Schools and hobby builders need a tracked robot chassis: a bare rolling base that drives, steers and turns on the spot. They add their own deck, 12 V battery, two-channel motor driver and payload. Wheeled bases catch on door sills and cables, and toy-grade tracked ones are thrown away when a track breaks. A class should be able to mend a damaged track without replacing all of it, using hand tools.

The chassis runs indoors on dry, dusty floors, for lessons of about an hour. It is stored in a classroom tray and carried by pupils. Decks already in use have four M3 screws on a rectangle 132 mm across by 46 mm along the chassis, and must sit clear of everything that moves.

The maker is a small metalworking shop. Dedicated tooling must pay for itself within a year, and assembly is by hand at a bench.

| Need | Target or limit |
|---|---|
| Volume | 2,000 a year |
| Works cost, drive included | at most €80 |
| Size, length x width x height | at most 230 x 210 x 95 mm |
| Mass, without the user's parts | at most 1.5 kg |
| Payload, anywhere on the frame | 2 kg, nothing bent |
| Ground clearance between the tracks | at least 15 mm |
| Unloaded speed at 12 V | 0.15 to 0.30 m/s |
| Continuous climb with 2 kg | 15 degrees |
| Turn on the spot with 2 kg | floor friction up to 0.7, in bursts of 5 s |
| Current, each side | at most 2 A, even when stalled |
| Track repair | in part, with hand tools |

## Design

**What the floor asks of the drive**

I expect about 1.35 kg of chassis. With 2 kg on board it weighs 3.35 x 9.81 = 33 N. A 15 degree slope takes 33 x sin 15 = 8.5 N, or 4.3 N a track.

Turning on the spot is harder, because the tracks scrub sideways. They touch the floor over 139 mm and the middles of their cleats are 141 mm apart. At a friction of 0.7 with even pressure, each track must pull 0.7 x 33 x 139 / (4 x 141) = 5.7 N. If the weight stands equally under just the three wheel positions of each side, the mean lever is 47.5 mm and the pull is 0.7 x 33 x 47.5 / 141 = 7.8 N. A longer track for the same width would make this worse.

**Two long motors in a narrow body**

A bought 25 mm spur gearmotor is a cheap drive of this strength. It is about 58 mm long over its solder tags. Two in line at the same end need 116 mm between the side plates, where I have 70 mm. The chassis would grow from 187 to about 233 mm wide, over the 210 mm limit. Right-angle gearboxes would fit, but cost more.

So the motors sit at opposite ends, each reaching past the middle. One side is then the other turned half round: one sprocket leads and the other trails. The shop builds only one kind of side, which serves the cost aim.

**A track that can be mended**

A moulded rubber band is cheap and quiet, but one tear scraps it. I choose separate links on removable pins, 54 to a track at 8.2 mm pitch. At 216,000 links a year a die should pay for itself, so each link is a zinc casting with its cleat, guide horns and hinge in one piece. A moulded plastic link would be lighter, but plastic relaxes more than zinc, and the pin relies on a press fit of 0.05 mm.

The pin is 1.3 mm stainless wire in 1.5 mm holes. A knurled collar, 1.55 mm before knurling, grips one link; the next link swings freely. The play would let a pulled track stretch to 8.3 mm a link, a millimetre over the ten links on the sprocket. I therefore set the holes 0.1 mm closer, so that a pulled track has the sprocket's pitch.

**Sprocket size from the ground up**

The gearbox hangs 12.5 mm below the sprocket's axis, so the sprocket sets the ground clearance. Eighteen teeth would give 14.8 mm, just short. Twenty give 17.4 mm.

The motor is a 78:1 unit: 77 rpm unloaded, 0.18 N m rated, 0.6 N m and 1.3 A stalled. These are the ratings expected of a strong winding, still to be confirmed with the supplier. Speed is 77 / 60 x 20 x 8.2 = 210 mm/s. Rated pull is 0.18 N m / 26.2 mm = 6.9 N.

The sprocket has two tooth rings with the guide horns running between them. One casting would have an undercut there, so it is two zinc halves. Three unevenly spaced pegs let them meet only with their teeth in line. The outer teeth, 2.5 mm thick in 3.5 mm windows, keep the track from wandering.

A steel coupling carries the sprocket on the motor's 4 mm shaft. A hexagon passes the torque and one axial M4 screw holds both halves. An outboard bearing would relieve the shaft, but needs another plate beyond the sprocket and more assembly work. The overhang stays open.

**Light wheels from flat discs**

Each side has a road wheel and an idler, both the same. Turned solid from aluminium, with grooves for the horns, a wheel this size weighs about 90 g, and four would take the chassis to about 1.6 kg. I use two 1.9 mm discs joined by three bought 17 mm spacers, about 20 g without screws and bearings. At 16,000 discs a year a blanking die is worth having; it asks for rounded window corners and webs no narrower than the sheet is thick.

The horns run between the discs with 0.3 mm each side. The axle stands still, and the wheel turns on two flanged ball bearings with 0.4 mm of end play. With no sleeve between the inner rings, clamping them would load the balls.

The idler's axle bolts into a slot with 4 mm of travel. That is worth 8 mm of track, about one link: 3 mm toward the sprocket slackens the track for its closing pin, and 1 mm outward takes up wear.

**A frame that reaches over the tracks**

The deck's screws are 132 mm apart, so they stand above the tracks. A folded tray between the tracks would still need outriggers. I use an open frame instead: a side plate on each side, an angle bracket reaching over the track, a rail on each bracket, and two cross bars. The lowest screw heads pass 7 mm above the cleats.

All four kinds of piece are aluminium from stock sheet, bar and angle. In steel they would add about 0.37 kg and break the mass limit. At 4,000 of each a year, laser cutting, sawing and light milling need only simple jigs.

Shallow 0.7 mm rebates in brackets and cross bars give the rails and plates shoulders to bear on. Without them a cross bar could swing on the single screw at each end.

With 20 N at one rail's end, the rail sees 27 MPa at its deck hole. With 20 N in the middle of a cross bar, the stress at its 10 mm hole is 20 x 132 / 4 / 15.4 = 43 MPa. Both are far below the alloy's yield.

**Putting it together**

1. Build each wheel round its axle, which lines up the two bearings before the outer disc's screws are tightened.
2. Screw motor and bracket to the side plate, then fit coupling, sprocket halves and wheels.
3. Add the rails and join the sides with the cross bars.
4. Pin each track on the bench as an open band, wrap it round, and press in the closing pin on the upper run, above the side plate.
5. Pull the idler out and clamp it.

Every screw has a locking patch, because metal tracks shake.

**Check against the brief**

- Volume: tooling is bought only for pieces that repeat in thousands; its payback is not costed.
- Works cost: not costed. Identical sides, stock sections and a bought drive serve it. Quotes and a timed assembly must settle it, and the dies' payback, before release.
- Size: met, 204 x 187 x 84 mm.
- Mass: 1.35 kg expected, limit 1.5 kg; to be weighed.
- Payload: met by calculation in the frame, where the stress stays below about 50 MPa. Not shown for the motor shaft, which carries about 25 N when the payload sits over one sprocket.
- Deck: met. M3 threads lie at 132 x 46 mm, 24 mm above the cleats of the upper run.
- Ground clearance: met, 17.4 mm.
- Speed: 0.21 m/s by calculation; to be tested.
- Climb: to be tested; it needs 4.3 N of the rated 6.9 N a track.
- Turn: to be tested. The 7.8 N case takes 0.20 N m, a little over the continuous rating but a third of the stall torque. With all the weight on the end wheels it is 11.4 N, or 0.30 N m, half the stall torque.
- Current: 1.3 A stalled on the expected ratings; to be tested. A sudden reversal can nearly double that, past the limit, so the motor driver must ramp.
- Track repair: by layout, driving out two pins from their plain ends, on the upper run clear of the bracket, frees a single link. Whether hand tools shift them and the zinc grips a new pin is to be tested.
- Dust and carrying: not shown. Joint wear needs a running test, the gaps between tracks and frame a check for trapped fingers.

Weak spots:

- The motor shaft carries the sprocket alone. With the payload over one sprocket, 25 N of weight and 23 N of stall pull together are 34 N, giving 34 x 27.4 / 5.2 = about 180 MPa where the shaft's flat begins. Scrubbing in a turn adds 0.7 x 25 x 29.9 = 523 N mm, for about 260 MPa in all, and the bending reverses as the shaft turns. Around 75 N there could bend it, and pupils may drop the chassis. An outboard bearing or a stronger shaft is needed before release.
- The wheel discs have no dowels. A wheel that has been opened must be tightened with its axle in.
- The links' pin holes and the sprockets' tooth flanks have no draft, so those die faces need care. The 1.5 mm cores are slender: the caster must confirm them, or the holes be drilled.

design.py (build123d, millimetres) builds the pieces and their assembly, and ends with product, the parts list, where each made piece names the folder of its shop programs. Its other words: bodies: what moves as one, the first standing still; joins: how the copies of a body hold; joints: a tree, each at 0 in the pose drawn; loops: pins that close a linkage; couples: gears, screws, belts and cables; order: each copy with the way it comes from, and how far; show: about six seconds of the product at work; part_of: the larger machine; carries: the load of its use; yearly: how many are made in a year; spec: the ratings, loads, sizes and flows of such a product.

FILE: design.py
"""Tracked robot chassis. X runs across, Y along; the left side is the right side turned half round."""
from math import cos, degrees, radians, sin, tan

from build123d import *


# Track link: x from the inner edge, y from its own pin to the next, z toward the tread
PITCH, KNUCKLE_R, LINK_W, TRACK_W, TAB_W = 8.2, 1.6, 39.5, 43, 4.4
FINGERS = [(5.4, 2.8), (14.2, 4.6), (24.2, 2.8), (35, 4)]  # middle, width at the tip
FLARE, RIB, FLOOR, LINK_PLAY, DRAFT = 1, 0.8, 1, 0.2, 1
CLEAT_H, CLEAT_T, CLEAT_SLOPE, CLEAT_NOTCHES = 4, 2, 2.5, (8.5, 19, 28)
TAB_POCKETS = [((38.6, 3.4), (41.4, 5.3), (38.6, 5.3)), ((39.2, 2.8), (42.2, 2.8), (42.2, 4.9))]
HORNS, HORN_H, HORN_T, HORN_L = (7.2, 21.8), 4.5, 1.8, 3.6
PIN_HOLE, PIN_D, PIN_L, PIN_HEAD_D, PIN_HEAD_H = 1.5, 1.3, 39, 2.2, 0.5
PIN_KNURL_D, PIN_KNURL_L = 1.55, 3  # the collar as headed, 0.05 tight; a fine straight knurl is rolled on it
HOLE_SHIFT = (PIN_HOLE - PIN_D) / 2  # holes lie against the pins, so a pulled track has the sprocket's pitch
WINDOW_X, WINDOW_END = (28.5, 32), 5.7  # its sides guide the track on the outer teeth, with 0.5 of play each way
WINDOW_RIB_Y, WINDOW_RIB_W = 6.35, 1.1

# Sprocket: z from the inner tooth ring outward
TEETH, TIP_R, GULLET_R, FLANK = 20, 27.7, 1.7, 40
INNER_TOOTH_T, OUTER_TOOTH_T, TIP_BEVEL = 2, 2.5, 0.5  # the bevels lead the links on
STEP = 360 / TEETH
PITCH_R, WRAP_R = PITCH / 2 / sin(radians(STEP / 2)), PITCH / 2 / tan(radians(STEP / 2))
BAND_RI, BAND_RO, BAND_H = 19.5, 22.5, 0.6
SEAM, HUB_FACE, OUTER_FACE, WALL, SOCKET_L = 17, 28, 31, 2, 8.5
HUB_R, DRUM_R, RECESS_D, SPOKES, SPOKE_W = 12, 11, 11.5, 10, 1.8
HUB_PARTING, RING_PARTING, SPOKE_DRAFT = HUB_FACE - 0.9, OUTER_FACE - OUTER_TOOTH_T / 2, 2  # the die parts on a slope between these heights
DISH = [(17, 4.5), (12, SEAM - WALL), (13, SEAM), (18.7, 5.5)]  # r, z: knee and foot inside, foot and knee outside
SOCKET_BOSS_R, SOCKET_PLAY, PEG_BOSS_R, PEG_BOSS_L = 9, 0.15, 2.6, 6.5
PEG_R, PEG_D, PEG_HOLE, PEG_L = 10.5, 2, 2.2, 3
PEGS = [Rot(Z=tooth * STEP) * Pos(X=PEG_R) for tooth in (1, 8, 14)]  # 7, 6 and 7 teeth apart: the halves fit only with their teeth in line

# Gearmotor, with the standard face of a 25 mm spur gearbox
GEARBOX_D, GEARBOX_L, CAN_D, CAN_L = 25, 23, 24.4, 30.8
MOTOR_HOLES, BOSS_D, BOSS_H, SHAFT_D, SHAFT_L, FLAT_L, FLAT_AF = 17, 7, 2.5, 4, 12, 8, 3.5

# Wheel
WHEEL_D, DISC_T, SPACER_L, SPACER_AF, SPACER_R = 48.5, 1.9, 17, 4.7, 8
WINDOW_RI, WINDOW_RO, WINDOW_ARC, WINDOW_CORNER = 13.5, 19.5, 76, 1
SPACER_HOLE, BEARING_SEAT = 3.2, 6.99  # the seat is reamed
BEARING_ID, BEARING_OD, BEARING_W, FLANGE_D, FLANGE_T, RACE_D = 4, 7, 2.5, 8.2, 0.6, 5.2  # flanged bearing MF74ZZ
AXLE_D, COLLAR_D, COLLAR_L, JOURNAL_D, END_PLAY = 9.53, 5, 0.5, 3.98, 0.4  # from 3/8 inch bar
# The retaining screw comes tight on the axle and leaves the wheel its end play, so that its force doesn't pass through the balls
AXLE_EDGE, AXLE_TAP, AXLE_DRILL, TIP_TAP, TIP_DRILL = 0.2, 9, 11.5, 4.4, 6
AXLE_AF, AXLE_FLATS_L = 7.9, 7  # an 8 mm spanner holds the axle while its screws are turned

# Frame, from stock sheet, 7/16 inch flat bar and 1/8 inch angle
SHEET, M3_CLEAR, M4_CLEAR = 3.04, 3.4, 4.5
RAIL_L, RAIL_T, RAIL_H, RAIL_STEP_Y, RAIL_END_H, RAIL_END_R = 180, 5, 11.11, 67.5, 9, 3
RAIL_HOLES_Y, RAIL_HOLE_Z, RAIL_HOLE_D, DECK_Y = (63, 72), 4.9, 5, 23
RAIL_TAP, RAIL_DRILL = 6.5, 8
BAR_L, BAR_W, BAR_Y = 139, 20, 47
REBATE = 0.7  # in cross bars and brackets: rails and side plates bear on its shoulders, which keep the frame square
BRACKET_W, BRACKET_L, BRACKET_T, BRACKET_R, BRACKET_SCREW_Y = 30, 31.75, 3.18, 1, 7
BRACKET_H = 34.93  # it ends just above the road wheel's axle
RAIL_SCREWS_Y = (-BAR_Y, -BRACKET_SCREW_Y, BRACKET_SCREW_Y, BAR_Y)
BRACKET_HOLE_D, BRACKET_HOLE_Y, BRACKET_HOLE_IN = 5, 8.5, 12
PLATE_ENDS, PLATE_TOP, PLATE_BOTTOM, PLATE_CORNER, PLATE_SCREW_Z = (-73, 82), 17.5, -12.5, 2.5, 14.3

# Places on the right side
RAIL_X, RAIL_Z, PLATE_X, TRACK_X, SPROCKET_X, WHEEL_X = 66, 72.5, 35, 50.5, 51, 54.6
SPROCKET_Y, ROAD_WHEEL_Y, RUN_LINKS = 72, -3, 17
IDLER_Y = SPROCKET_Y - RUN_LINKS * PITCH
LINKS = TEETH + 2 * RUN_LINKS
AXLE_Z = WRAP_R + CLEAT_H
PLATE_OUT = PLATE_X + SHEET
REBATE_X, BAR_Z = RAIL_X - RAIL_T / 2, RAIL_Z - SHEET + REBATE
BRACKET_X, BRACKET_Z = PLATE_OUT - REBATE, RAIL_Z + REBATE
WHEEL_W = SPACER_L + 2 * DISC_T
SHOULDER_L = WHEEL_X - FLANGE_T - PLATE_OUT
AXLE_L = SHOULDER_L + WHEEL_W + 2 * FLANGE_T + END_PLAY

# Coupling, from 1/2 inch hexagon bar: z from the motor end
COUPLING_X, COUPLING_D, COUPLING_AF, HEXAGON_Z = 38.5, 12, 12.7, 14
BORE_EDGE, COUPLING_EDGE, HEXAGON_EDGE = 0.2, 0.4, 0.9
NOSE_D, NOSE_L = 7, 2  # reaches in between the motor screws' heads
COUPLING_L = SPROCKET_X + SEAM - WALL - COUPLING_X
COUPLING_BORE_L = PLATE_X + SHAFT_L - COUPLING_X  # its floor seats on the shaft's end and so lines the sprocket up with the wheels
COUPLING_TAP, COUPLING_DRILL, CLAMP_Z = 13.5, 15.5, 5.5
CLAMPS = [Pos(Z=CLAMP_Z) * Rot(Z=angle) * Rot(Y=90) for angle in (0, -90)]  # one screw on the shaft's flat, the other square to it

ON_FLOOR = (Align.CENTER, Align.CENTER, Align.MIN)
HANGING = (Align.CENTER, Align.CENTER, Align.MAX)


def make_link():
    r, gap = KNUCKLE_R, KNUCKLE_R + LINK_PLAY
    neck = PITCH - gap
    first, third, last = FINGERS[0][0], FINGERS[2][0], FINGERS[3][0]
    with BuildPart() as link:
        # Four tapering fingers, the sides of the tooth window, the knuckle bar and the outer tab
        with BuildSketch():
            for x, w in FINGERS:
                side = [(w / 2 + FLARE, -gap), (w / 2 + FLARE, r), (w / 2, neck), (w / 2, PITCH + gap)]
                Polygon(*[(x + u, y) for u, y in side], *[(x - u, y) for u, y in side[::-1]], align=None)
        extrude(amount=r, both=True, taper=DRAFT)
        with BuildSketch():
            for left, right in ((third, WINDOW_X[0]), (WINDOW_X[1], last)):
                with Locations((left, -gap)):
                    Rectangle(right - left, gap + WINDOW_END, align=Align.MIN)
        extrude(amount=-r, taper=DRAFT)
        with BuildSketch(Plane.YZ):
            with Locations((PITCH / 2, 0)):
                SlotCenterToCenter(PITCH, 2 * r)
        extrude(amount=LINK_W, mode=Mode.INTERSECT)
        with BuildSketch(Plane.YZ):
            Circle(r)
        extrude(amount=LINK_W)
        with BuildSketch():
            with Locations(((last + TRACK_W) / 2, PITCH / 2)):
                RectangleRounded(TRACK_W - last, TAB_W, 0.4)
        extrude(amount=-r, taper=DRAFT)
        with BuildSketch(Plane.XZ.offset(-PITCH / 2 - TAB_W / 2)):
            Polygon((last, 0), (TRACK_W - 1, 0), (LINK_W - CLEAT_SLOPE, r), (last, r), align=None)
        extrude(amount=RIB)
        # Floor and cross ribs between the fingers
        with Locations(((first + third) / 2, neck - 0.1, -r)):
            Box(third - first, neck - 0.1, FLOOR, align=(Align.CENTER, Align.MAX, Align.MIN))
            Box(third - first, RIB, r + 1, align=(Align.CENTER, Align.MAX, Align.MIN))
        with BuildSketch(Plane.YZ.offset(third)):  # this rib is bevelled, so that the teeth bear only on the knuckle
            with Locations((WINDOW_RIB_Y, r)):
                Trapezoid(WINDOW_RIB_W, RIB, 65, rotation=180, align=(Align.CENTER, Align.MIN))
        extrude(amount=last - third)
        with BuildSketch(Plane.XY.offset(r)):
            for x, w in FINGERS:
                side = [(w / 2 + 0.1, r), (w / 2 - RIB, neck)]
                Polygon(*[(x + u, y) for u, y in side], *[(x - u, y) for u, y in side[::-1]], align=None)
            for corners in TAB_POCKETS:
                Polygon(*corners, align=None)
        extrude(amount=FLOOR - 2 * r, taper=DRAFT, mode=Mode.SUBTRACT)
        add(make_cleat())
        # Notches for the fingers of the link behind
        with BuildSketch(Plane.XY.offset(-gap)):
            for x, w in FINGERS:
                with Locations((x, 0)):
                    Rectangle(w + 2 * LINK_PLAY + 0.1, 2 * gap + 0.1)
        extrude(amount=2 * gap, taper=DRAFT, mode=Mode.SUBTRACT)
        with Locations(*[(x, PITCH / 2, -r) for x in HORNS]):
            add(make_horn())
        with Locations(*[(x, PITCH / 2, -r) for x, _ in FINGERS[1:]]):
            Hole(1.3, 0.1)  # ejector pads
        # Pin holes: the knuckles on the knurl's side, the outer knuckles, the fingers
        for start, end, y in ((0, third, 0), (third, LINK_W, HOLE_SHIFT), (0, LINK_W, PITCH - HOLE_SHIFT)):
            with BuildSketch(Plane.YZ.offset(start)):
                with Locations((y, 0)):
                    Circle(PIN_HOLE / 2)
            extrude(amount=end - start, mode=Mode.SUBTRACT)
    return link.part


def make_cleat():
    with BuildPart() as cleat:
        with BuildSketch(Plane.YZ):
            with Locations((0, 1)):
                Trapezoid(CLEAT_T, CLEAT_H - 1, 85, align=(Align.CENTER, Align.MIN))
        extrude(amount=LINK_W)
        with BuildSketch(Plane.XZ) as outline:
            Polygon((0, 0), (LINK_W, 0), (LINK_W, 1.8), (LINK_W - CLEAT_SLOPE, CLEAT_H), (CLEAT_SLOPE, CLEAT_H), (0, 1.8), align=None)
            fillet(outline.vertices().group_by(Axis.Y)[-1], 2)
            with Locations(*[(x, CLEAT_H) for x in CLEAT_NOTCHES]):
                Trapezoid(3.2, 0.8, 45, rotation=180, mode=Mode.SUBTRACT)
        extrude(amount=CLEAT_T, both=True, mode=Mode.INTERSECT)
    return cleat.part


def make_horn():
    with BuildPart() as horn:
        with BuildSketch(Plane.YZ) as outline:
            Trapezoid(HORN_L, HORN_H, 82, rotation=180, align=(Align.CENTER, Align.MIN))
            fillet(outline.vertices().group_by(Axis.Y)[0], 0.9)
        extrude(amount=HORN_T, both=True)
        with BuildSketch(Plane.XZ):
            Trapezoid(HORN_T, HORN_H, 86, rotation=180, align=(Align.CENTER, Align.MIN))
        extrude(amount=HORN_L, both=True, mode=Mode.INTERSECT)
    return horn.part


PIN_OUTLINE = [(0, -PIN_HEAD_H), (PIN_HEAD_D / 2 - 0.2, -PIN_HEAD_H), (PIN_HEAD_D / 2, -PIN_HEAD_H + 0.2), (PIN_HEAD_D / 2, 0),
               (PIN_KNURL_D / 2, 0), (PIN_KNURL_D / 2, PIN_KNURL_L), (PIN_D / 2, PIN_KNURL_L + 0.4),
               (PIN_D / 2, PIN_L - 0.4), (PIN_D / 2 - 0.2, PIN_L), (0, PIN_L)]


def make_pin():
    with BuildPart() as pin:
        with BuildSketch(Plane.XZ):
            Polygon(*PIN_OUTLINE, align=None)
        revolve(axis=Axis.Z)
    return pin.part


def make_tooth_ring(thickness):
    """Teeth from z = 0 up, with a band of cast studs on their underside."""
    with BuildSketch() as gullet:
        Circle(GULLET_R)
        x, y = -GULLET_R * sin(radians(FLANK)), GULLET_R * cos(radians(FLANK))
        Polygon((x, -y), (x + 3.5, -y - 3.5 * tan(radians(FLANK))), (x + 3.5, y + 3.5 * tan(radians(FLANK))), (x, y), align=None)
    with BuildPart() as ring:
        with BuildSketch():
            Circle(TIP_R)
            with PolarLocations(PITCH_R, TEETH, STEP / 2):
                add(gullet.sketch, mode=Mode.SUBTRACT)
        extrude(amount=thickness)
        with BuildSketch(Plane.XZ):
            Polygon((0, 0), (PITCH_R, 0), (TIP_R, TIP_BEVEL), (TIP_R, thickness - TIP_BEVEL), (PITCH_R, thickness), (0, thickness), align=None)
        revolve(axis=Axis.Z, mode=Mode.INTERSECT)
        Cylinder(BAND_RO, BAND_H, align=HANGING)
        Hole(BAND_RI)
        with Locations((0, 0, -BAND_H)), PolarLocations((BAND_RI + BAND_RO) / 2, TEETH):
            Cone(0.4, 0.6, 0.4, align=HANGING)
    return ring.part


def make_inner_sprocket():
    floor, root = SEAM - WALL, (BAND_RI + 1.5, INNER_TOOTH_T)
    with BuildPart() as half:
        add(make_tooth_ring(INNER_TOOTH_T))
        # Dish, narrowing under the guide horns
        with BuildSketch(Plane.XZ) as dish:
            hub = [(SOCKET_BOSS_R + 0.3, floor), (SOCKET_BOSS_R, floor - SOCKET_L), (0, floor - SOCKET_L), (0, SEAM)]
            Polygon((BAND_RI, 0), *DISH[:2], *hub, *DISH[2:], root, (BAND_RO, INNER_TOOTH_T), (BAND_RO, 0), align=None)
            for corner, radius in ((DISH[0], 4), (DISH[3], 4), (DISH[1], 0.6), (hub[0], 0.6), (root, 1)):
                fillet(dish.vertices().sort_by_distance(corner)[0], radius)
        revolve(axis=Axis.Z)
        with Locations((0, 0, floor)), Locations(*PEGS):
            Cone(PEG_BOSS_R, PEG_BOSS_R + 0.2, PEG_BOSS_L, align=HANGING)
        # Socket for the coupling's hexagon
        with BuildSketch(Plane.XY.offset(floor - SOCKET_L)):
            RegularPolygon((COUPLING_AF + SOCKET_PLAY) / 2 + SOCKET_L * tan(radians(DRAFT)), 6, major_radius=False)
        extrude(amount=SOCKET_L, taper=DRAFT, mode=Mode.SUBTRACT)
        with Locations((0, 0, SEAM)):
            Hole(M4_CLEAR / 2)
            with Locations(*PEGS):
                Cone(PEG_HOLE / 2 + 0.15, PEG_HOLE / 2, PEG_BOSS_L + WALL, align=HANGING, mode=Mode.SUBTRACT)
    return half.part


def make_outer_sprocket():
    under, recess, lean = HUB_FACE - WALL, RECESS_D / 2, tan(radians(SPOKE_DRAFT))
    # Spokes, the ring's bore and the hub's rim are drafted both ways from the parting
    with BuildPart() as spoke:
        with BuildSketch(Plane((HUB_R, 0, HUB_PARTING), x_dir=(0, 1, 0), z_dir=(HUB_PARTING - RING_PARTING, 0, BAND_RI - HUB_R))):
            Rectangle(SPOKE_W, 2 * HUB_R)
        extrude(amount=WALL, both=True, taper=SPOKE_DRAFT)
        with BuildSketch(Plane.XZ):
            with BuildLine():
                top = ThreePointArc((HUB_R - 0.5, HUB_FACE - 0.3), (15.5, OUTER_FACE - 1), (BAND_RI + 0.5, OUTER_FACE))
                bottom = ThreePointArc((HUB_R - 0.5, under + 0.1), (15.5, OUTER_FACE - 2.8), (BAND_RI + 0.5, OUTER_FACE - 1.8))
                Line(top @ 0, bottom @ 0)
                Line(top @ 1, bottom @ 1)
            make_face()
        extrude(amount=SPOKE_W, both=True, mode=Mode.INTERSECT)
        fillet(spoke.edges().filter_by(GeomType.LINE, reverse=True).group_by(Axis.Z)[-1], 0.6)
    with BuildPart() as half:
        with Locations(Pos(0, 0, OUTER_FACE) * Rot(X=180)):
            add(make_tooth_ring(OUTER_TOOTH_T))
        with Locations(Pos(Z=RING_PARTING), Pos(Z=RING_PARTING) * Rot(X=180)):
            Cone(BAND_RI, BAND_RI + WALL * lean, WALL, align=ON_FLOOR, mode=Mode.SUBTRACT)
        # Cored drum round the recess for the axial screw
        with BuildSketch(Plane.XZ) as drum:
            Polygon((M4_CLEAR / 2, SEAM), (6.8, SEAM), (7.1, under), (9.1, under), (9.4, SEAM), (DRUM_R - 0.2, SEAM), (DRUM_R, under),
                    (HUB_R - lean, under), (HUB_R, HUB_PARTING), (HUB_R - lean, HUB_FACE),
                    (recess + 1.2, HUB_FACE), (recess + 1, HUB_FACE + 0.6), (recess, HUB_FACE + 0.6),
                    (recess - 0.3, SEAM + WALL), (M4_CLEAR / 2, SEAM + WALL), align=None)
            fillet([v for v in drum.vertices() if v.Y > SEAM + 1 and 4 < v.X < 10], 0.3)
        revolve(axis=Axis.Z)
        with PolarLocations(0, SPOKES, STEP):
            add(spoke.part)
        with Locations((0, 0, SEAM)), PolarLocations(0, 2), Locations(*PEGS):
            Cone(1.1, 1.4, under - SEAM, align=ON_FLOOR)
        with Locations((0, 0, SEAM)), Locations(*PEGS):
            Cone(PEG_D / 2 - 0.1, PEG_D / 2, PEG_L, align=HANGING)
    return half.part


def make_coupling():
    bore, nose, body, corner = SHAFT_D / 2, NOSE_D / 2, COUPLING_D / 2, COUPLING_AF / 2 / cos(radians(30))
    points = [(0, COUPLING_BORE_L, 0), (bore, COUPLING_BORE_L, 0), (bore, 0, BORE_EDGE), (nose, 0, COUPLING_EDGE), (nose, NOSE_L, 0), (body, NOSE_L, COUPLING_EDGE),
              (body, HEXAGON_Z, 0), (corner, HEXAGON_Z, HEXAGON_EDGE), (corner, COUPLING_L, HEXAGON_EDGE), (0, COUPLING_L, 0)]  # r, z, chamfer
    with BuildPart() as coupling:
        with BuildSketch(Plane.XZ) as outline:
            Polygon(*[point[:2] for point in points], align=None)
            for r, z, size in points:
                if size:
                    chamfer(outline.vertices().sort_by_distance((r, z))[0], size)
        revolve(axis=Axis.Z)
        with BuildSketch():
            RegularPolygon(COUPLING_AF / 2, 6, major_radius=False)
        extrude(amount=COUPLING_L, mode=Mode.INTERSECT)
        with Locations((0, 0, COUPLING_L)):
            Hole(4 / 2, COUPLING_TAP)  # M4
            Hole(3.3 / 2, COUPLING_DRILL)
        with Locations(*CLAMPS):
            Cylinder(3 / 2, COUPLING_D, align=ON_FLOOR, mode=Mode.SUBTRACT)  # M3
    return coupling.part


def make_disc():
    with BuildSketch() as window:
        with BuildLine():
            CenterArc((0, 0), (WINDOW_RI + WINDOW_RO) / 2, 60 - WINDOW_ARC / 2, WINDOW_ARC)
        trace(line_width=WINDOW_RO - WINDOW_RI)
        fillet(window.vertices(), WINDOW_CORNER)
    with BuildPart() as disc:
        with BuildSketch():
            Circle(WHEEL_D / 2)
            Circle(BEARING_SEAT / 2, mode=Mode.SUBTRACT)
            with PolarLocations(SPACER_R, 3):
                Circle(SPACER_HOLE / 2, mode=Mode.SUBTRACT)
            with PolarLocations(0, 3):
                add(window.sketch, mode=Mode.SUBTRACT)
        extrude(amount=DISC_T)
    return disc.part


def make_axle():
    with BuildPart() as axle:
        Cylinder(AXLE_D / 2, SHOULDER_L - COLLAR_L, align=ON_FLOOR)
        Cylinder(COLLAR_D / 2, SHOULDER_L, align=ON_FLOOR)
        Cylinder(JOURNAL_D / 2, AXLE_L, align=ON_FLOOR)
        ends = axle.edges().filter_by(GeomType.CIRCLE).group_by(Axis.Z)
        chamfer(ends[0] + ends[-1], AXLE_EDGE)
        with GridLocations(0, AXLE_AF + 2, 1, 2):
            Box(AXLE_D, 2, AXLE_FLATS_L, align=ON_FLOOR, mode=Mode.SUBTRACT)
        Hole(4 / 2, AXLE_TAP)  # M4
        Hole(3.3 / 2, AXLE_DRILL)
        with Locations((0, 0, AXLE_L)):
            Hole(2 / 2, TIP_TAP)  # M2
            Hole(1.6 / 2, TIP_DRILL)
    return axle.part


def make_rail():
    with BuildPart() as rail:
        with BuildSketch(Plane.YZ) as side:
            Rectangle(RAIL_L, RAIL_END_H, align=(Align.CENTER, Align.MIN))
            fillet(side.vertices().group_by(Axis.Y)[-1], RAIL_END_R)
            Rectangle(2 * RAIL_STEP_Y, RAIL_H, align=(Align.CENTER, Align.MIN))
            with Locations(*[(s * y, RAIL_HOLE_Z) for y in RAIL_HOLES_Y for s in (-1, 1)]):
                Circle(RAIL_HOLE_D / 2, mode=Mode.SUBTRACT)
        extrude(amount=RAIL_T / 2, both=True)
        # Blind M3 holes: four below for the frame, two on top for a deck
        with Locations(*[(0, y, 0) for y in RAIL_SCREWS_Y], (0, -DECK_Y, RAIL_H), (0, DECK_Y, RAIL_H)):
            Hole(3 / 2, RAIL_TAP)
            Hole(2.5 / 2, RAIL_DRILL)
    return rail.part


BAR_HOLES = [(0, 0, 10)] + [(s * x, y, d) for x, y, d in ((37, 0, 6), (35, 6.5, 3), (RAIL_X, 0, 3.6)) for s in (-1, 1)]


def make_cross_bar():
    with BuildPart() as bar:
        with BuildSketch():
            RectangleRounded(BAR_L, BAR_W, 0.5)
            for x, y, d in BAR_HOLES:
                with Locations((x, y)):
                    Circle(d / 2, mode=Mode.SUBTRACT)
        extrude(amount=SHEET)
        with Locations((0, 0, SHEET)), GridLocations(BAR_L, 0, 2, 1):
            Box(BAR_L - 2 * REBATE_X, BAR_W, REBATE, align=HANGING, mode=Mode.SUBTRACT)
    return bar.part


# Bracket: origin on its outer corner, x outward, z downward
RAIL_SHOULDER, PLATE_SHOULDER = REBATE_X - BRACKET_X, BRACKET_Z - AXLE_Z - PLATE_TOP
# Pairs of holes in each leg: distance, y, diameter
BRACKET_TOP_HOLES = [(BRACKET_HOLE_IN, BRACKET_HOLE_Y, BRACKET_HOLE_D), (RAIL_X - BRACKET_X, BRACKET_SCREW_Y, M3_CLEAR)]
BRACKET_LEG_HOLES = [(BRACKET_HOLE_IN + 1, BRACKET_HOLE_Y, BRACKET_HOLE_D), (BRACKET_Z - AXLE_Z - PLATE_SCREW_Z, BRACKET_SCREW_Y, M3_CLEAR)]

def make_bracket():
    with BuildPart() as bracket:
        with BuildSketch(Plane.XZ) as section:
            Rectangle(BRACKET_L, BRACKET_T, align=Align.MIN)
            Rectangle(BRACKET_T, BRACKET_H, align=Align.MIN)
            fillet(section.vertices().sort_by_distance((0, 0))[0], BRACKET_R)
            with Locations((RAIL_SHOULDER, 0)):
                Rectangle(BRACKET_L, REBATE, align=Align.MIN, mode=Mode.SUBTRACT)
            with Locations((0, PLATE_SHOULDER)):
                Rectangle(REBATE, BRACKET_H, align=Align.MIN, mode=Mode.SUBTRACT)
        extrude(amount=BRACKET_W / 2, both=True)
        for x, y, d in BRACKET_TOP_HOLES:
            with Locations((x, -y, 0), (x, y, 0)):
                Hole(d / 2)
        for z, y, d in BRACKET_LEG_HOLES:
            with Locations(Plane.YZ), Locations((-y, z), (y, z)):
                Hole(d / 2)
    return bracket.part


# Side plate, lying flat: x along the chassis, y up from the axles
MOTOR_SCREWS = [(SPROCKET_Y, s * MOTOR_HOLES / 2) for s in (-1, 1)]
PLATE_HOLES = [(SPROCKET_Y, 0, BOSS_D + 0.3), (ROAD_WHEEL_Y, 0, M4_CLEAR)] + [(*at, M3_CLEAR) for at in MOTOR_SCREWS]
IDLER_SLOT = (IDLER_Y - 1, IDLER_Y + 3)  # sets the track's tension; its travel is worth one link
PLATE_TAPS = [(s * BRACKET_SCREW_Y, PLATE_SCREW_Z) for s in (-1, 1)]


def make_side_plate():
    with BuildPart() as plate:
        with BuildSketch() as outline:
            with Locations((PLATE_ENDS[0], PLATE_BOTTOM)):
                Rectangle(PLATE_ENDS[1] - PLATE_ENDS[0], PLATE_TOP - PLATE_BOTTOM, align=Align.MIN)
            chamfer(outline.vertices(), PLATE_CORNER)
            with Locations((sum(IDLER_SLOT) / 2, 0)):
                SlotCenterToCenter(IDLER_SLOT[1] - IDLER_SLOT[0], M4_CLEAR, mode=Mode.SUBTRACT)
        extrude(amount=SHEET)
        for x, y, d in PLATE_HOLES:
            with Locations((x, y)):
                Hole(d / 2)
        with Locations(*PLATE_TAPS):
            Hole(3 / 2)  # M3
    return plate.part


# Bought parts
def make_gearmotor():
    """Mounting face at z = 0, case below it."""
    back = -GEARBOX_L - CAN_L
    with BuildPart() as motor:
        with Locations((0, 0, -GEARBOX_L)):
            Cylinder(CAN_D / 2, CAN_L, align=HANGING)
        fillet(motor.edges().sort_by(Axis.Z)[-1], 1)
        Cylinder(GEARBOX_D / 2, GEARBOX_L, align=HANGING)
        Cylinder(BOSS_D / 2, BOSS_H, align=ON_FLOOR)
        with BuildSketch(Plane.XZ):  # seams of the gearbox's end plates
            with Locations((GEARBOX_D / 2, -3.5), (GEARBOX_D / 2, 3.5 - GEARBOX_L)):
                Rectangle(0.6, 0.3)
        revolve(axis=Axis.Z, mode=Mode.SUBTRACT)
        with Locations((0, 0, BOSS_H)):
            Hole(SHAFT_D / 2 + 0.02, 8)
        with GridLocations(MOTOR_HOLES, 0, 2, 1):
            Hole(3 / 2, 4.5)  # M3
        for angle in (70, 110, 250, 290):  # lanced magnet stops
            with BuildSketch(Plane.XZ.rotated((0, 0, angle))), Locations((CAN_D / 2, -GEARBOX_L - 8)):
                Polygon((0, 0), (-1.2, 0), (0, -7), align=None)
            extrude(amount=1.5, both=True, mode=Mode.SUBTRACT)
        with Locations((0, 0, -GEARBOX_L - 4)), PolarLocations(CAN_D / 2, 2, 50):  # staking marks
            Box(0.8, 4, 0.6, mode=Mode.SUBTRACT)
        # End cap: rim, locating notches, bearing boss, vents, rivets, insulators and solder tags
        with Locations((0, 0, back)):
            Cylinder(CAN_D / 2 - 0.6, 0.4, align=ON_FLOOR, mode=Mode.SUBTRACT)
            with GridLocations(0, CAN_D, 1, 2):
                Box(3, 1.4, 4, mode=Mode.SUBTRACT)
        with Locations((0, 0, back + 0.4)):
            Cylinder(3.8, 0.6, align=HANGING)
            Cylinder(3.2, 2.8, align=HANGING)
            with PolarLocations(6.3, 2, 25):
                Hole(0.8, 1.5)
            with GridLocations(10.4, 17, 2, 2):
                Cylinder(1.2, 0.3, align=HANGING)
        fillet(motor.edges().sort_by(Axis.Z)[0], 1)
        with BuildSketch(Plane.XY.offset(back + 0.4)):
            with GridLocations(0, 18.3, 1, 2):
                SlotOverall(6.4, 3.4)
        extrude(amount=-0.4)
        with BuildSketch(Plane.XY.offset(back)):
            for angle in (55, 235):
                SlotArc(CenterArc((0, 0), 4.5, angle, 70, mode=Mode.PRIVATE), 1)
        extrude(amount=1.5, mode=Mode.SUBTRACT)
        with Locations((0, 0, back)), GridLocations(0, 18.3, 1, 2):
            Box(0.4, 2, 4, align=HANGING)
            with Locations(Pos(0, 0, -2.8) * Rot(Y=90)):
                Hole(0.5, 1)
    return motor.part


def make_motor_shaft():
    with BuildPart() as shaft:
        with Locations((0, 0, SHAFT_L)):
            Cylinder(SHAFT_D / 2 - 0.01, SHAFT_L - BOSS_H + 8, align=HANGING)
        chamfer(shaft.edges().sort_by(Axis.Z)[-1], 0.3)
        with Locations((FLAT_AF - SHAFT_D / 2, 0, SHAFT_L)):
            Box(1, SHAFT_D, FLAT_L, align=(Align.MIN, Align.CENTER, Align.MAX), mode=Mode.SUBTRACT)
    return shaft.part


def make_ring(bore, outside, width):
    with BuildPart() as ring:
        Cylinder(outside / 2, width, align=ON_FLOOR)
        Hole(bore / 2)
    return ring.part


def make_outer_ring():
    """Flange from z = 0 up; the shields lie below the faces."""
    with BuildPart() as ring:
        Cylinder(FLANGE_D / 2, FLANGE_T, align=ON_FLOOR)
        Cylinder(BEARING_OD / 2, BEARING_W, align=ON_FLOOR)
        Hole(RACE_D / 2 + 0.03)
        with Locations((0, 0, 0), (0, 0, BEARING_W)):
            Hole(BEARING_OD / 2 - 0.3, 0.2)
    return ring.part


def make_spacer():
    with BuildPart() as spacer:
        with BuildSketch():
            RegularPolygon(SPACER_AF / 2, 6, major_radius=False, rotation=30)
            Circle(3 / 2, mode=Mode.SUBTRACT)  # M3
        extrude(amount=SPACER_L)
    return spacer.part


def make_screw(d, length, button=False):
    """ISO 4762 cap screw, or ISO 7380 M3 button head; the shank points to -z."""
    head_d, head_h, key = (5.7, 1.65, 2) if button else {2: (3.8, 2, 1.5), 3: (5.5, 3, 2.5), 4: (7, 4, 3)}[d]
    with BuildPart() as screw:
        Cylinder(head_d / 2, head_h, align=ON_FLOOR)
        fillet(screw.edges().sort_by(Axis.Z)[-1], 1.4 if button else d / 10)
        Cylinder(d / 2, length, align=HANGING)
        chamfer(screw.edges().sort_by(Axis.Z)[0], 0.12 * d)
        with BuildSketch(Plane.XY.offset(head_h)):
            RegularPolygon(key / 2, 6, major_radius=False)
        extrude(amount=-0.55 * head_h, mode=Mode.SUBTRACT)
    return screw.part


def make_bolt():
    """ISO 4017 M4 x 10; a spanner reaches it beside the other side's motor."""
    with BuildPart() as bolt:
        with BuildSketch():
            RegularPolygon(7 / 2, 6, major_radius=False)
        extrude(amount=2.8)
        Cylinder(4 / 2, 10, align=HANGING)
    return bolt.part


def bend(k):
    """Degrees by which link k turns inward from the link behind it; link 0 lies on top of the sprocket."""
    return STEP if 1 <= k % (LINKS // 2) <= TEETH // 2 else 0


def track_path():
    places = [Pos(TRACK_X, SPROCKET_Y - PITCH / 2, AXLE_Z + WRAP_R)]
    for k in range(1, LINKS):
        places.append(places[-1] * Pos(Y=PITCH) * Rot(X=-bend(k)))
    return places


def outward(x, y, z=AXLE_Z, turn=0):
    """A place on the right side whose z points outward and whose x points down, turned about that z."""
    return Pos(x, y, z) * Rot(Y=90) * Rot(Z=turn)


def both(*places):
    return [side * place for side in (Rot(), Rot(Z=180)) for place in places]


FLIP, DRIVE_TURN = Rot(X=180), 3 * STEP
MOTORS, SPROCKETS = both(outward(PLATE_X, SPROCKET_Y)), both(outward(SPROCKET_X, SPROCKET_Y, turn=DRIVE_TURN))
LINK_PLACES = both(*track_path())
WHEELS = both(outward(WHEEL_X, ROAD_WHEEL_Y, turn=-14), outward(WHEEL_X, IDLER_Y, turn=20))

if __name__ == "__main__":
    rail, cross_bar, bracket, side_plate = make_rail(), make_cross_bar(), make_bracket(), make_side_plate()
    motor, shaft, coupling = make_gearmotor(), make_motor_shaft(), make_coupling()
    inner_sprocket, outer_sprocket, link, pin = make_inner_sprocket(), make_outer_sprocket(), make_link(), make_pin()
    disc, spacer, axle, washer = make_disc(), make_spacer(), make_axle(), make_ring(2.2, 5, 0.3)
    inner_ring, outer_ring = make_ring(BEARING_ID, RACE_D, BEARING_W), make_outer_ring()
    m2x4, m3x6, m3x8, m4x10, m4x16 = [make_screw(*size) for size in ((2, 4), (3, 6), (3, 8), (4, 10), (4, 16))]
    button, bolt, bolt_washer = make_screw(3, 6, button=True), make_bolt(), make_ring(4.3, 9, 0.8)
    plate_plane = Pos(PLATE_X, 0, AXLE_Z) * Plane.YZ.location
    couplings = both(outward(COUPLING_X, SPROCKET_Y, turn=DRIVE_TURN))
    axles = both(outward(PLATE_OUT, ROAD_WHEEL_Y), outward(PLATE_OUT, IDLER_Y))
    bearings = [wheel * end for wheel in WHEELS for end in (Pos(Z=-FLANGE_T), Pos(Z=WHEEL_W + FLANGE_T) * FLIP)]
    spacers = [wheel * place for wheel in WHEELS for place in PolarLocations(SPACER_R, 3)]
    clamps = [clamp * Pos(Z=tip + 6) for clamp, tip in zip(CLAMPS, (FLAT_AF - SHAFT_D / 2, SHAFT_D / 2))]
    assembly = Compound(children=[
        *[place * rail for place in both(Pos(RAIL_X, 0, RAIL_Z))],  # Rail
        *[place * cross_bar for place in both(Pos(0, -BAR_Y, BAR_Z))],  # Cross bar
        *[place * FLIP * bracket for place in both(Pos(BRACKET_X, 0, BRACKET_Z))],  # Bracket
        *[place * side_plate for place in both(plate_plane)],  # Side plate
        *[place * FLIP * m3x8 for place in both(*[Pos(RAIL_X, y, BAR_Z if abs(y) == BAR_Y else BRACKET_Z - BRACKET_T) for y in RAIL_SCREWS_Y])],  # Rail screw
        *[place * m3x6 for place in both(*[outward(BRACKET_X + BRACKET_T, y, AXLE_Z + z) for y, z in PLATE_TAPS])],  # Bracket screw
        *[place * motor for place in MOTORS],  # Gearmotor
        *[place * Rot(Z=DRIVE_TURN) * shaft for place in MOTORS],  # Motor shaft
        *[place * button for place in both(*[outward(PLATE_OUT, y, AXLE_Z + z) for y, z in MOTOR_SCREWS])],  # Motor screw
        *[place * coupling for place in couplings],  # Coupling
        *[place * clamp * m3x6 for place in couplings for clamp in clamps],  # Clamp screw
        *[place * inner_sprocket for place in SPROCKETS],  # Inner sprocket
        *[place * outer_sprocket for place in SPROCKETS],  # Outer sprocket
        *[place * Pos(Z=SEAM + WALL) * m4x16 for place in SPROCKETS],  # Sprocket screw
        *[place * axle for place in axles],  # Axle
        *[place * Pos(Z=-SHEET) * FLIP * m4x10 for place in axles[::2]],  # Axle screw
        *[place * Pos(Z=-SHEET) * FLIP * bolt_washer for place in axles[1::2]],  # Idler washer
        *[place * Pos(Z=-SHEET - 0.8) * FLIP * bolt for place in axles[1::2]],  # Idler bolt
        *[place * Pos(Z=AXLE_L) * washer for place in axles],  # Washer
        *[place * Pos(Z=AXLE_L + 0.3) * m2x4 for place in axles],  # Retaining screw
        *[place * inner_ring for place in bearings],  # Bearing inner ring
        *[place * outer_ring for place in bearings],  # Bearing outer ring
        *[wheel * Pos(Z=z) * disc for wheel in WHEELS for z in (0, WHEEL_W - DISC_T)],  # Wheel disc
        *[place * Pos(Z=DISC_T) * spacer for place in spacers],  # Spacer
        *[place * end * m3x8 for place in spacers for end in (FLIP, Pos(Z=WHEEL_W))],  # Wheel screw
        *[place * link for place in LINK_PLACES],  # Link
        *[place * Rot(Y=90) * pin for place in LINK_PLACES],  # Pin
    ])


def copies(name, group, each=1):
    """The names of a piece's copies in one side or wheel; groups count from 0."""
    return [f"{name}-{group * each + k + 1}" for k in range(each)]


def put(names, way, travel):
    return {"put": names, "from": way, "travel": travel}


def hinge(name, on, place, axis, **more):
    return {"name": name, "type": "hinge", "on": on, "moves": name, "at": place.position, "axis": axis, **more}


SIDES, WHEEL_NAMES = ("right", "left"), ("right road wheel", "right idler", "left road wheel", "left idler")
SEATED = TEETH // 4  # the link in the middle of those that lie on the sprocket
CLOSING = LINKS - 5  # the link on the upper run whose pin goes in last
BEND_OUT, BEND_IN = 10, 50  # degrees that a joint of the track allows
UP, DOWN = [0, 0, 1], [0, 0, -1]
bodies, joints, joins, loops, couples, order, fit_tracks = {"frame": []}, [], [], [], [], [], []
for s, side in enumerate(SIDES):
    out, inward = [1 - 2 * s, 0, 0], [2 * s - 1, 0, 0]
    drive = [c for name in ("Motor shaft", "Coupling", "Inner sprocket", "Outer sprocket", "Sprocket screw") for c in copies(name, s)]
    bodies[f"{side} drive"] = drive + copies("Clamp screw", s, 2)
    joints.append(hinge(f"{side} drive", "frame", MOTORS[s], inward))

    # The range is that with a new track on; the slot has 1 mm more outward, for a worn one
    idler, tension, toward_sprocket = 2 * s + 1, f"{side} tension", [0, 1 - 2 * s, 0]
    clamp = copies("Idler washer", s) + copies("Idler bolt", s)
    bodies[tension] = clamp + [c for name in ("Axle", "Washer", "Retaining screw") for c in copies(name, idler)] + copies("Bearing inner ring", idler, 2)
    joints.append({"name": tension, "type": "slide", "on": "frame", "moves": tension, "at": WHEELS[idler].position, "axis": toward_sprocket,
                   "range": [0, IDLER_SLOT[1] - IDLER_Y + (M4_CLEAR - 4) / 2], "holds_by": clamp[:1] + copies("Side plate", s)})

    for w in (2 * s, 2 * s + 1):
        discs, spacers, screws = copies("Wheel disc", w, 2), copies("Spacer", w, 3), copies("Wheel screw", w, 6)
        inner, outer = copies("Bearing inner ring", w, 2), copies("Bearing outer ring", w, 2)
        bodies[WHEEL_NAMES[w]] = discs + spacers + screws + outer
        joints.append(hinge(WHEEL_NAMES[w], tension if w == idler else "frame", WHEELS[w], inward))
        # A transition fit; the flanges, shut in between the axle's collar and its washer, keep the bearings in
        joins += [[ring, disc, "press"] for ring, disc in zip(outer, discs)]
        # The outer disc goes on over the axle, which lines up the two bearings before that disc's screws go in
        order.append({"group": f"{WHEEL_NAMES[w]} outer disc", "steps": [{"put": discs[1:]}, put([inner[1], outer[1]], out, 10)]})
        order.append({"group": WHEEL_NAMES[w], "steps": [
            {"put": discs[:1]}, put([inner[0], outer[0]], inward, 10), put(spacers, out, 20), put(screws[::2], inward, 10),
            put(copies("Axle", w), inward, 30), put([f"@{WHEEL_NAMES[w]} outer disc"], out, 10), put(screws[1::2], out, 10),
            put(copies("Washer", w), out, 10), put(copies("Retaining screw", w), out, 10)]})

    # The track is a closed chain, each link hinged on the one behind
    links, pins, places = copies("Link", s, LINKS), copies("Pin", s, LINKS), LINK_PLACES[s * LINKS:(s + 1) * LINKS]
    names = [f"{side} link {k}" for k in range(LINKS)]
    bodies |= {name: [link, pin] for name, link, pin in zip(names, links, pins)}
    joins += [[pin, link, "press"] for pin, link in zip(pins, links)]
    # The seated link turns about the sprocket's axis; the track is endless, and its travel is given until that link leaves the teeth
    joints.append(hinge(names[SEATED], "frame", SPROCKETS[s], inward, range=[-SEATED * STEP, SEATED * STEP], limp=True))
    for k in [*range(SEATED + 1, LINKS), *range(SEATED)]:
        joints.append(hinge(names[k], names[k - 1], places[k], inward, range=[-BEND_OUT - bend(k), BEND_IN - bend(k)], limp=True))
    loops.append({"between": [names[SEATED - 1], names[SEATED]], "at": places[SEATED].position, "axis": inward})
    # The motor drives the track through this mesh, a link for each tooth; the motion is counted from the track's side
    couples.append({"follows": f"{side} drive", "drive": names[SEATED], "ratio": 1, "between": [f"Inner sprocket-{s + 1}", links[SEATED]]})

    # The track is pinned up on the bench from two lengths as one open band, wrapped round its wheels and closed by one pin above the side plate
    lay = [put([link], (place * Rot(X=-STEP)).z_axis.direction, 12) for link, place in zip(links, places)]  # aslant, under the rib behind
    order.append({"group": f"{side} length", "steps": lay[CLOSING - LINKS // 2:CLOSING]})
    order.append({"group": f"{side} track", "steps": [*lay[CLOSING:], *lay[:CLOSING - LINKS // 2], put([f"@{side} length"], [-v for v in toward_sprocket], 20),
                                                      put(pins[:CLOSING] + pins[CLOSING + 1:], inward, PIN_L + 2)]})
    fit_tracks += [{"put": [f"@{side} track"], "in_place": "wound"}, put([pins[CLOSING]], inward, PIN_L + 2)]

    order.append({"group": f"{side} side", "steps": [
        {"put": copies("Side plate", s)}, put(copies("Gearmotor", s) + copies("Motor shaft", s), inward, 20), put(copies("Motor screw", s, 2), out, 10),
        put(copies("Bracket", s), out, 10), put(copies("Bracket screw", s, 2), out, 10), put(copies("Coupling", s), out, 15),
        *[put([screw], (SPROCKETS[s] * place).z_axis.direction, 10) for screw, place in zip(copies("Clamp screw", s, 2), CLAMPS)],
        put(copies("Inner sprocket", s), out, 25), put(copies("Outer sprocket", s), out, 10), put(copies("Sprocket screw", s), out, 30),
        *[put(["@" + wheel], out, 45) for wheel in WHEEL_NAMES[2 * s:2 * s + 2]], put(copies("Axle screw", s), inward, 15),
        *[put([piece], inward, 15) for piece in clamp], put(copies("Rail", s), UP, 10), put(copies("Rail screw", s, 4)[1:3], DOWN, 9)]})
order += [{"put": ["@right side"]}, put(["@left side"], [-1, 0, 0], 60), put(copies("Cross bar", 0, 2), DOWN, 5), put([f"Rail screw-{k}" for k in (1, 4, 5, 8)], DOWN, 9)]
order += fit_tracks  # the idlers are slackened for the closing pins, then pulled out and clamped again


def driven(right, left):
    """Links and wheels once each track has run forward by so many links; the motors face apart, so they turn opposite ways."""
    move = {}
    for side, n in zip(SIDES, (right, -left)):
        move |= {f"{side} link {k}": bend(k + n) - bend(k) for k in range(LINKS)}
        move |= {name: n * STEP for name in (f"{side} link {SEATED}", f"{side} idler")}
        move[f"{side} road wheel"] = degrees(n * PITCH / (WHEEL_D / 2))
    return move


RUN = range(1, SEATED + 1)
ROUTE = [(n, n) for n in RUN] + [(SEATED - n, SEATED - n) for n in RUN] + [(-n, n) for n in RUN]  # forward, back, and a turn on the spot

ALU, STEEL, ANODISED = "aluminium 6061-T6", "stainless steel", "#f2f4f5 anodised aluminium"
MOTOR, BEARING = "gearmotor 25GA370 12 V 4 W 78:1 77 rpm", "flanged ball bearing MF74ZZ"
product = {
    "name": "Tracked robot chassis",
    "yearly": 2000,
    "part_of": "mobile robot",  # its builder adds battery, motor driver and leads
    "pieces": {
        "Rail": {"folder": "rail", "material": ALU, "finish": ANODISED},
        "Cross bar": {"folder": "cross_bar", "material": ALU, "finish": ANODISED},
        "Bracket": {"folder": "bracket", "material": "aluminium 6063-T6", "finish": ANODISED},
        "Side plate": {"folder": "side_plate", "material": ALU, "finish": ANODISED},
        "Wheel disc": {"folder": "wheel_disc", "material": "aluminium 5052-H32", "finish": ANODISED},
        "Axle": {"folder": "axle", "material": "stainless steel 303", "finish": STEEL},
        "Coupling": {"folder": "coupling", "material": "free-cutting steel 11SMnPb30", "finish": "blackened steel"},
        # The zinc is die-casting alloy ZP3
        "Inner sprocket": {"folder": "inner_sprocket", "material": "zinc", "finish": "#949a9e zinc"},
        "Outer sprocket": {"folder": "outer_sprocket", "material": "zinc", "finish": "#949a9e zinc"},
        "Link": {"folder": "link", "material": "zinc", "finish": "#7c8084 zinc"},
        "Pin": {"folder": "pin", "material": "stainless steel 304", "finish": STEEL},
        "Gearmotor": {"bought": MOTOR, "material": "steel", "finish": "zinc steel", "grams": 92,
                      "threads": [{"male": False, "d": 3, "pitch": 0.5, "from": [x, 0, 0], "to": [x, 0, -4.5]} for x in (-MOTOR_HOLES / 2, MOTOR_HOLES / 2)]},
        "Motor shaft": {"bought": MOTOR, "material": "steel", "finish": STEEL},
        "Bearing inner ring": {"bought": BEARING, "material": "bearing steel 100Cr6", "finish": STEEL},
        "Bearing outer ring": {"bought": BEARING, "material": "bearing steel 100Cr6", "finish": STEEL},
        "Spacer": {"bought": "hexagon spacer M3 x 17", "material": "brass C360", "finish": "brass",
                   "threads": [{"male": False, "d": 3, "pitch": 0.5, "from": [0, 0, 0], "to": [0, 0, SPACER_L]}]},
        "Washer": {"bought": "ISO7089 M2", "finish": STEEL},
        "Idler washer": {"bought": "ISO7089 M4", "finish": STEEL},
        # Metal tracks shake, so every screw is locked
        "Rail screw": {"bought": "ISO4762 M3x8 with locking patch", "finish": STEEL},
        "Wheel screw": {"bought": "ISO4762 M3x8 with locking patch", "finish": STEEL},
        "Bracket screw": {"bought": "ISO4762 M3x6 with locking patch", "finish": STEEL},
        "Clamp screw": {"bought": "ISO4762 M3x6 with locking patch", "finish": STEEL},
        "Motor screw": {"bought": "ISO7380 M3x6 with locking patch", "finish": STEEL},
        "Sprocket screw": {"bought": "ISO4762 M4x16 with locking patch", "finish": STEEL},
        "Axle screw": {"bought": "ISO4762 M4x10 with locking patch", "finish": STEEL},
        "Idler bolt": {"bought": "ISO4017 M4x10 with locking patch", "finish": STEEL},
        "Retaining screw": {"bought": "ISO4762 M2x4 with locking patch", "finish": STEEL},
    },
    "bodies": bodies,
    "joins": joins,
    "joints": joints,
    "loops": loops,
    "couples": couples,
    "order": order,
    "show": [{"move": driven(*tracks), "seconds": 0.4, "steady": True} for tracks in ROUTE],
    "carries": [{"on": ["Rail-1", "Rail-2"], "newtons": 20}],
    "spec": {"size": [204, 187, 84], "grams": 1350, "volts": 12, "watts": 8,
             "loads": [{"joint": f"{side} drive", "newton_metres": 0.6} for side in SIDES]},
}
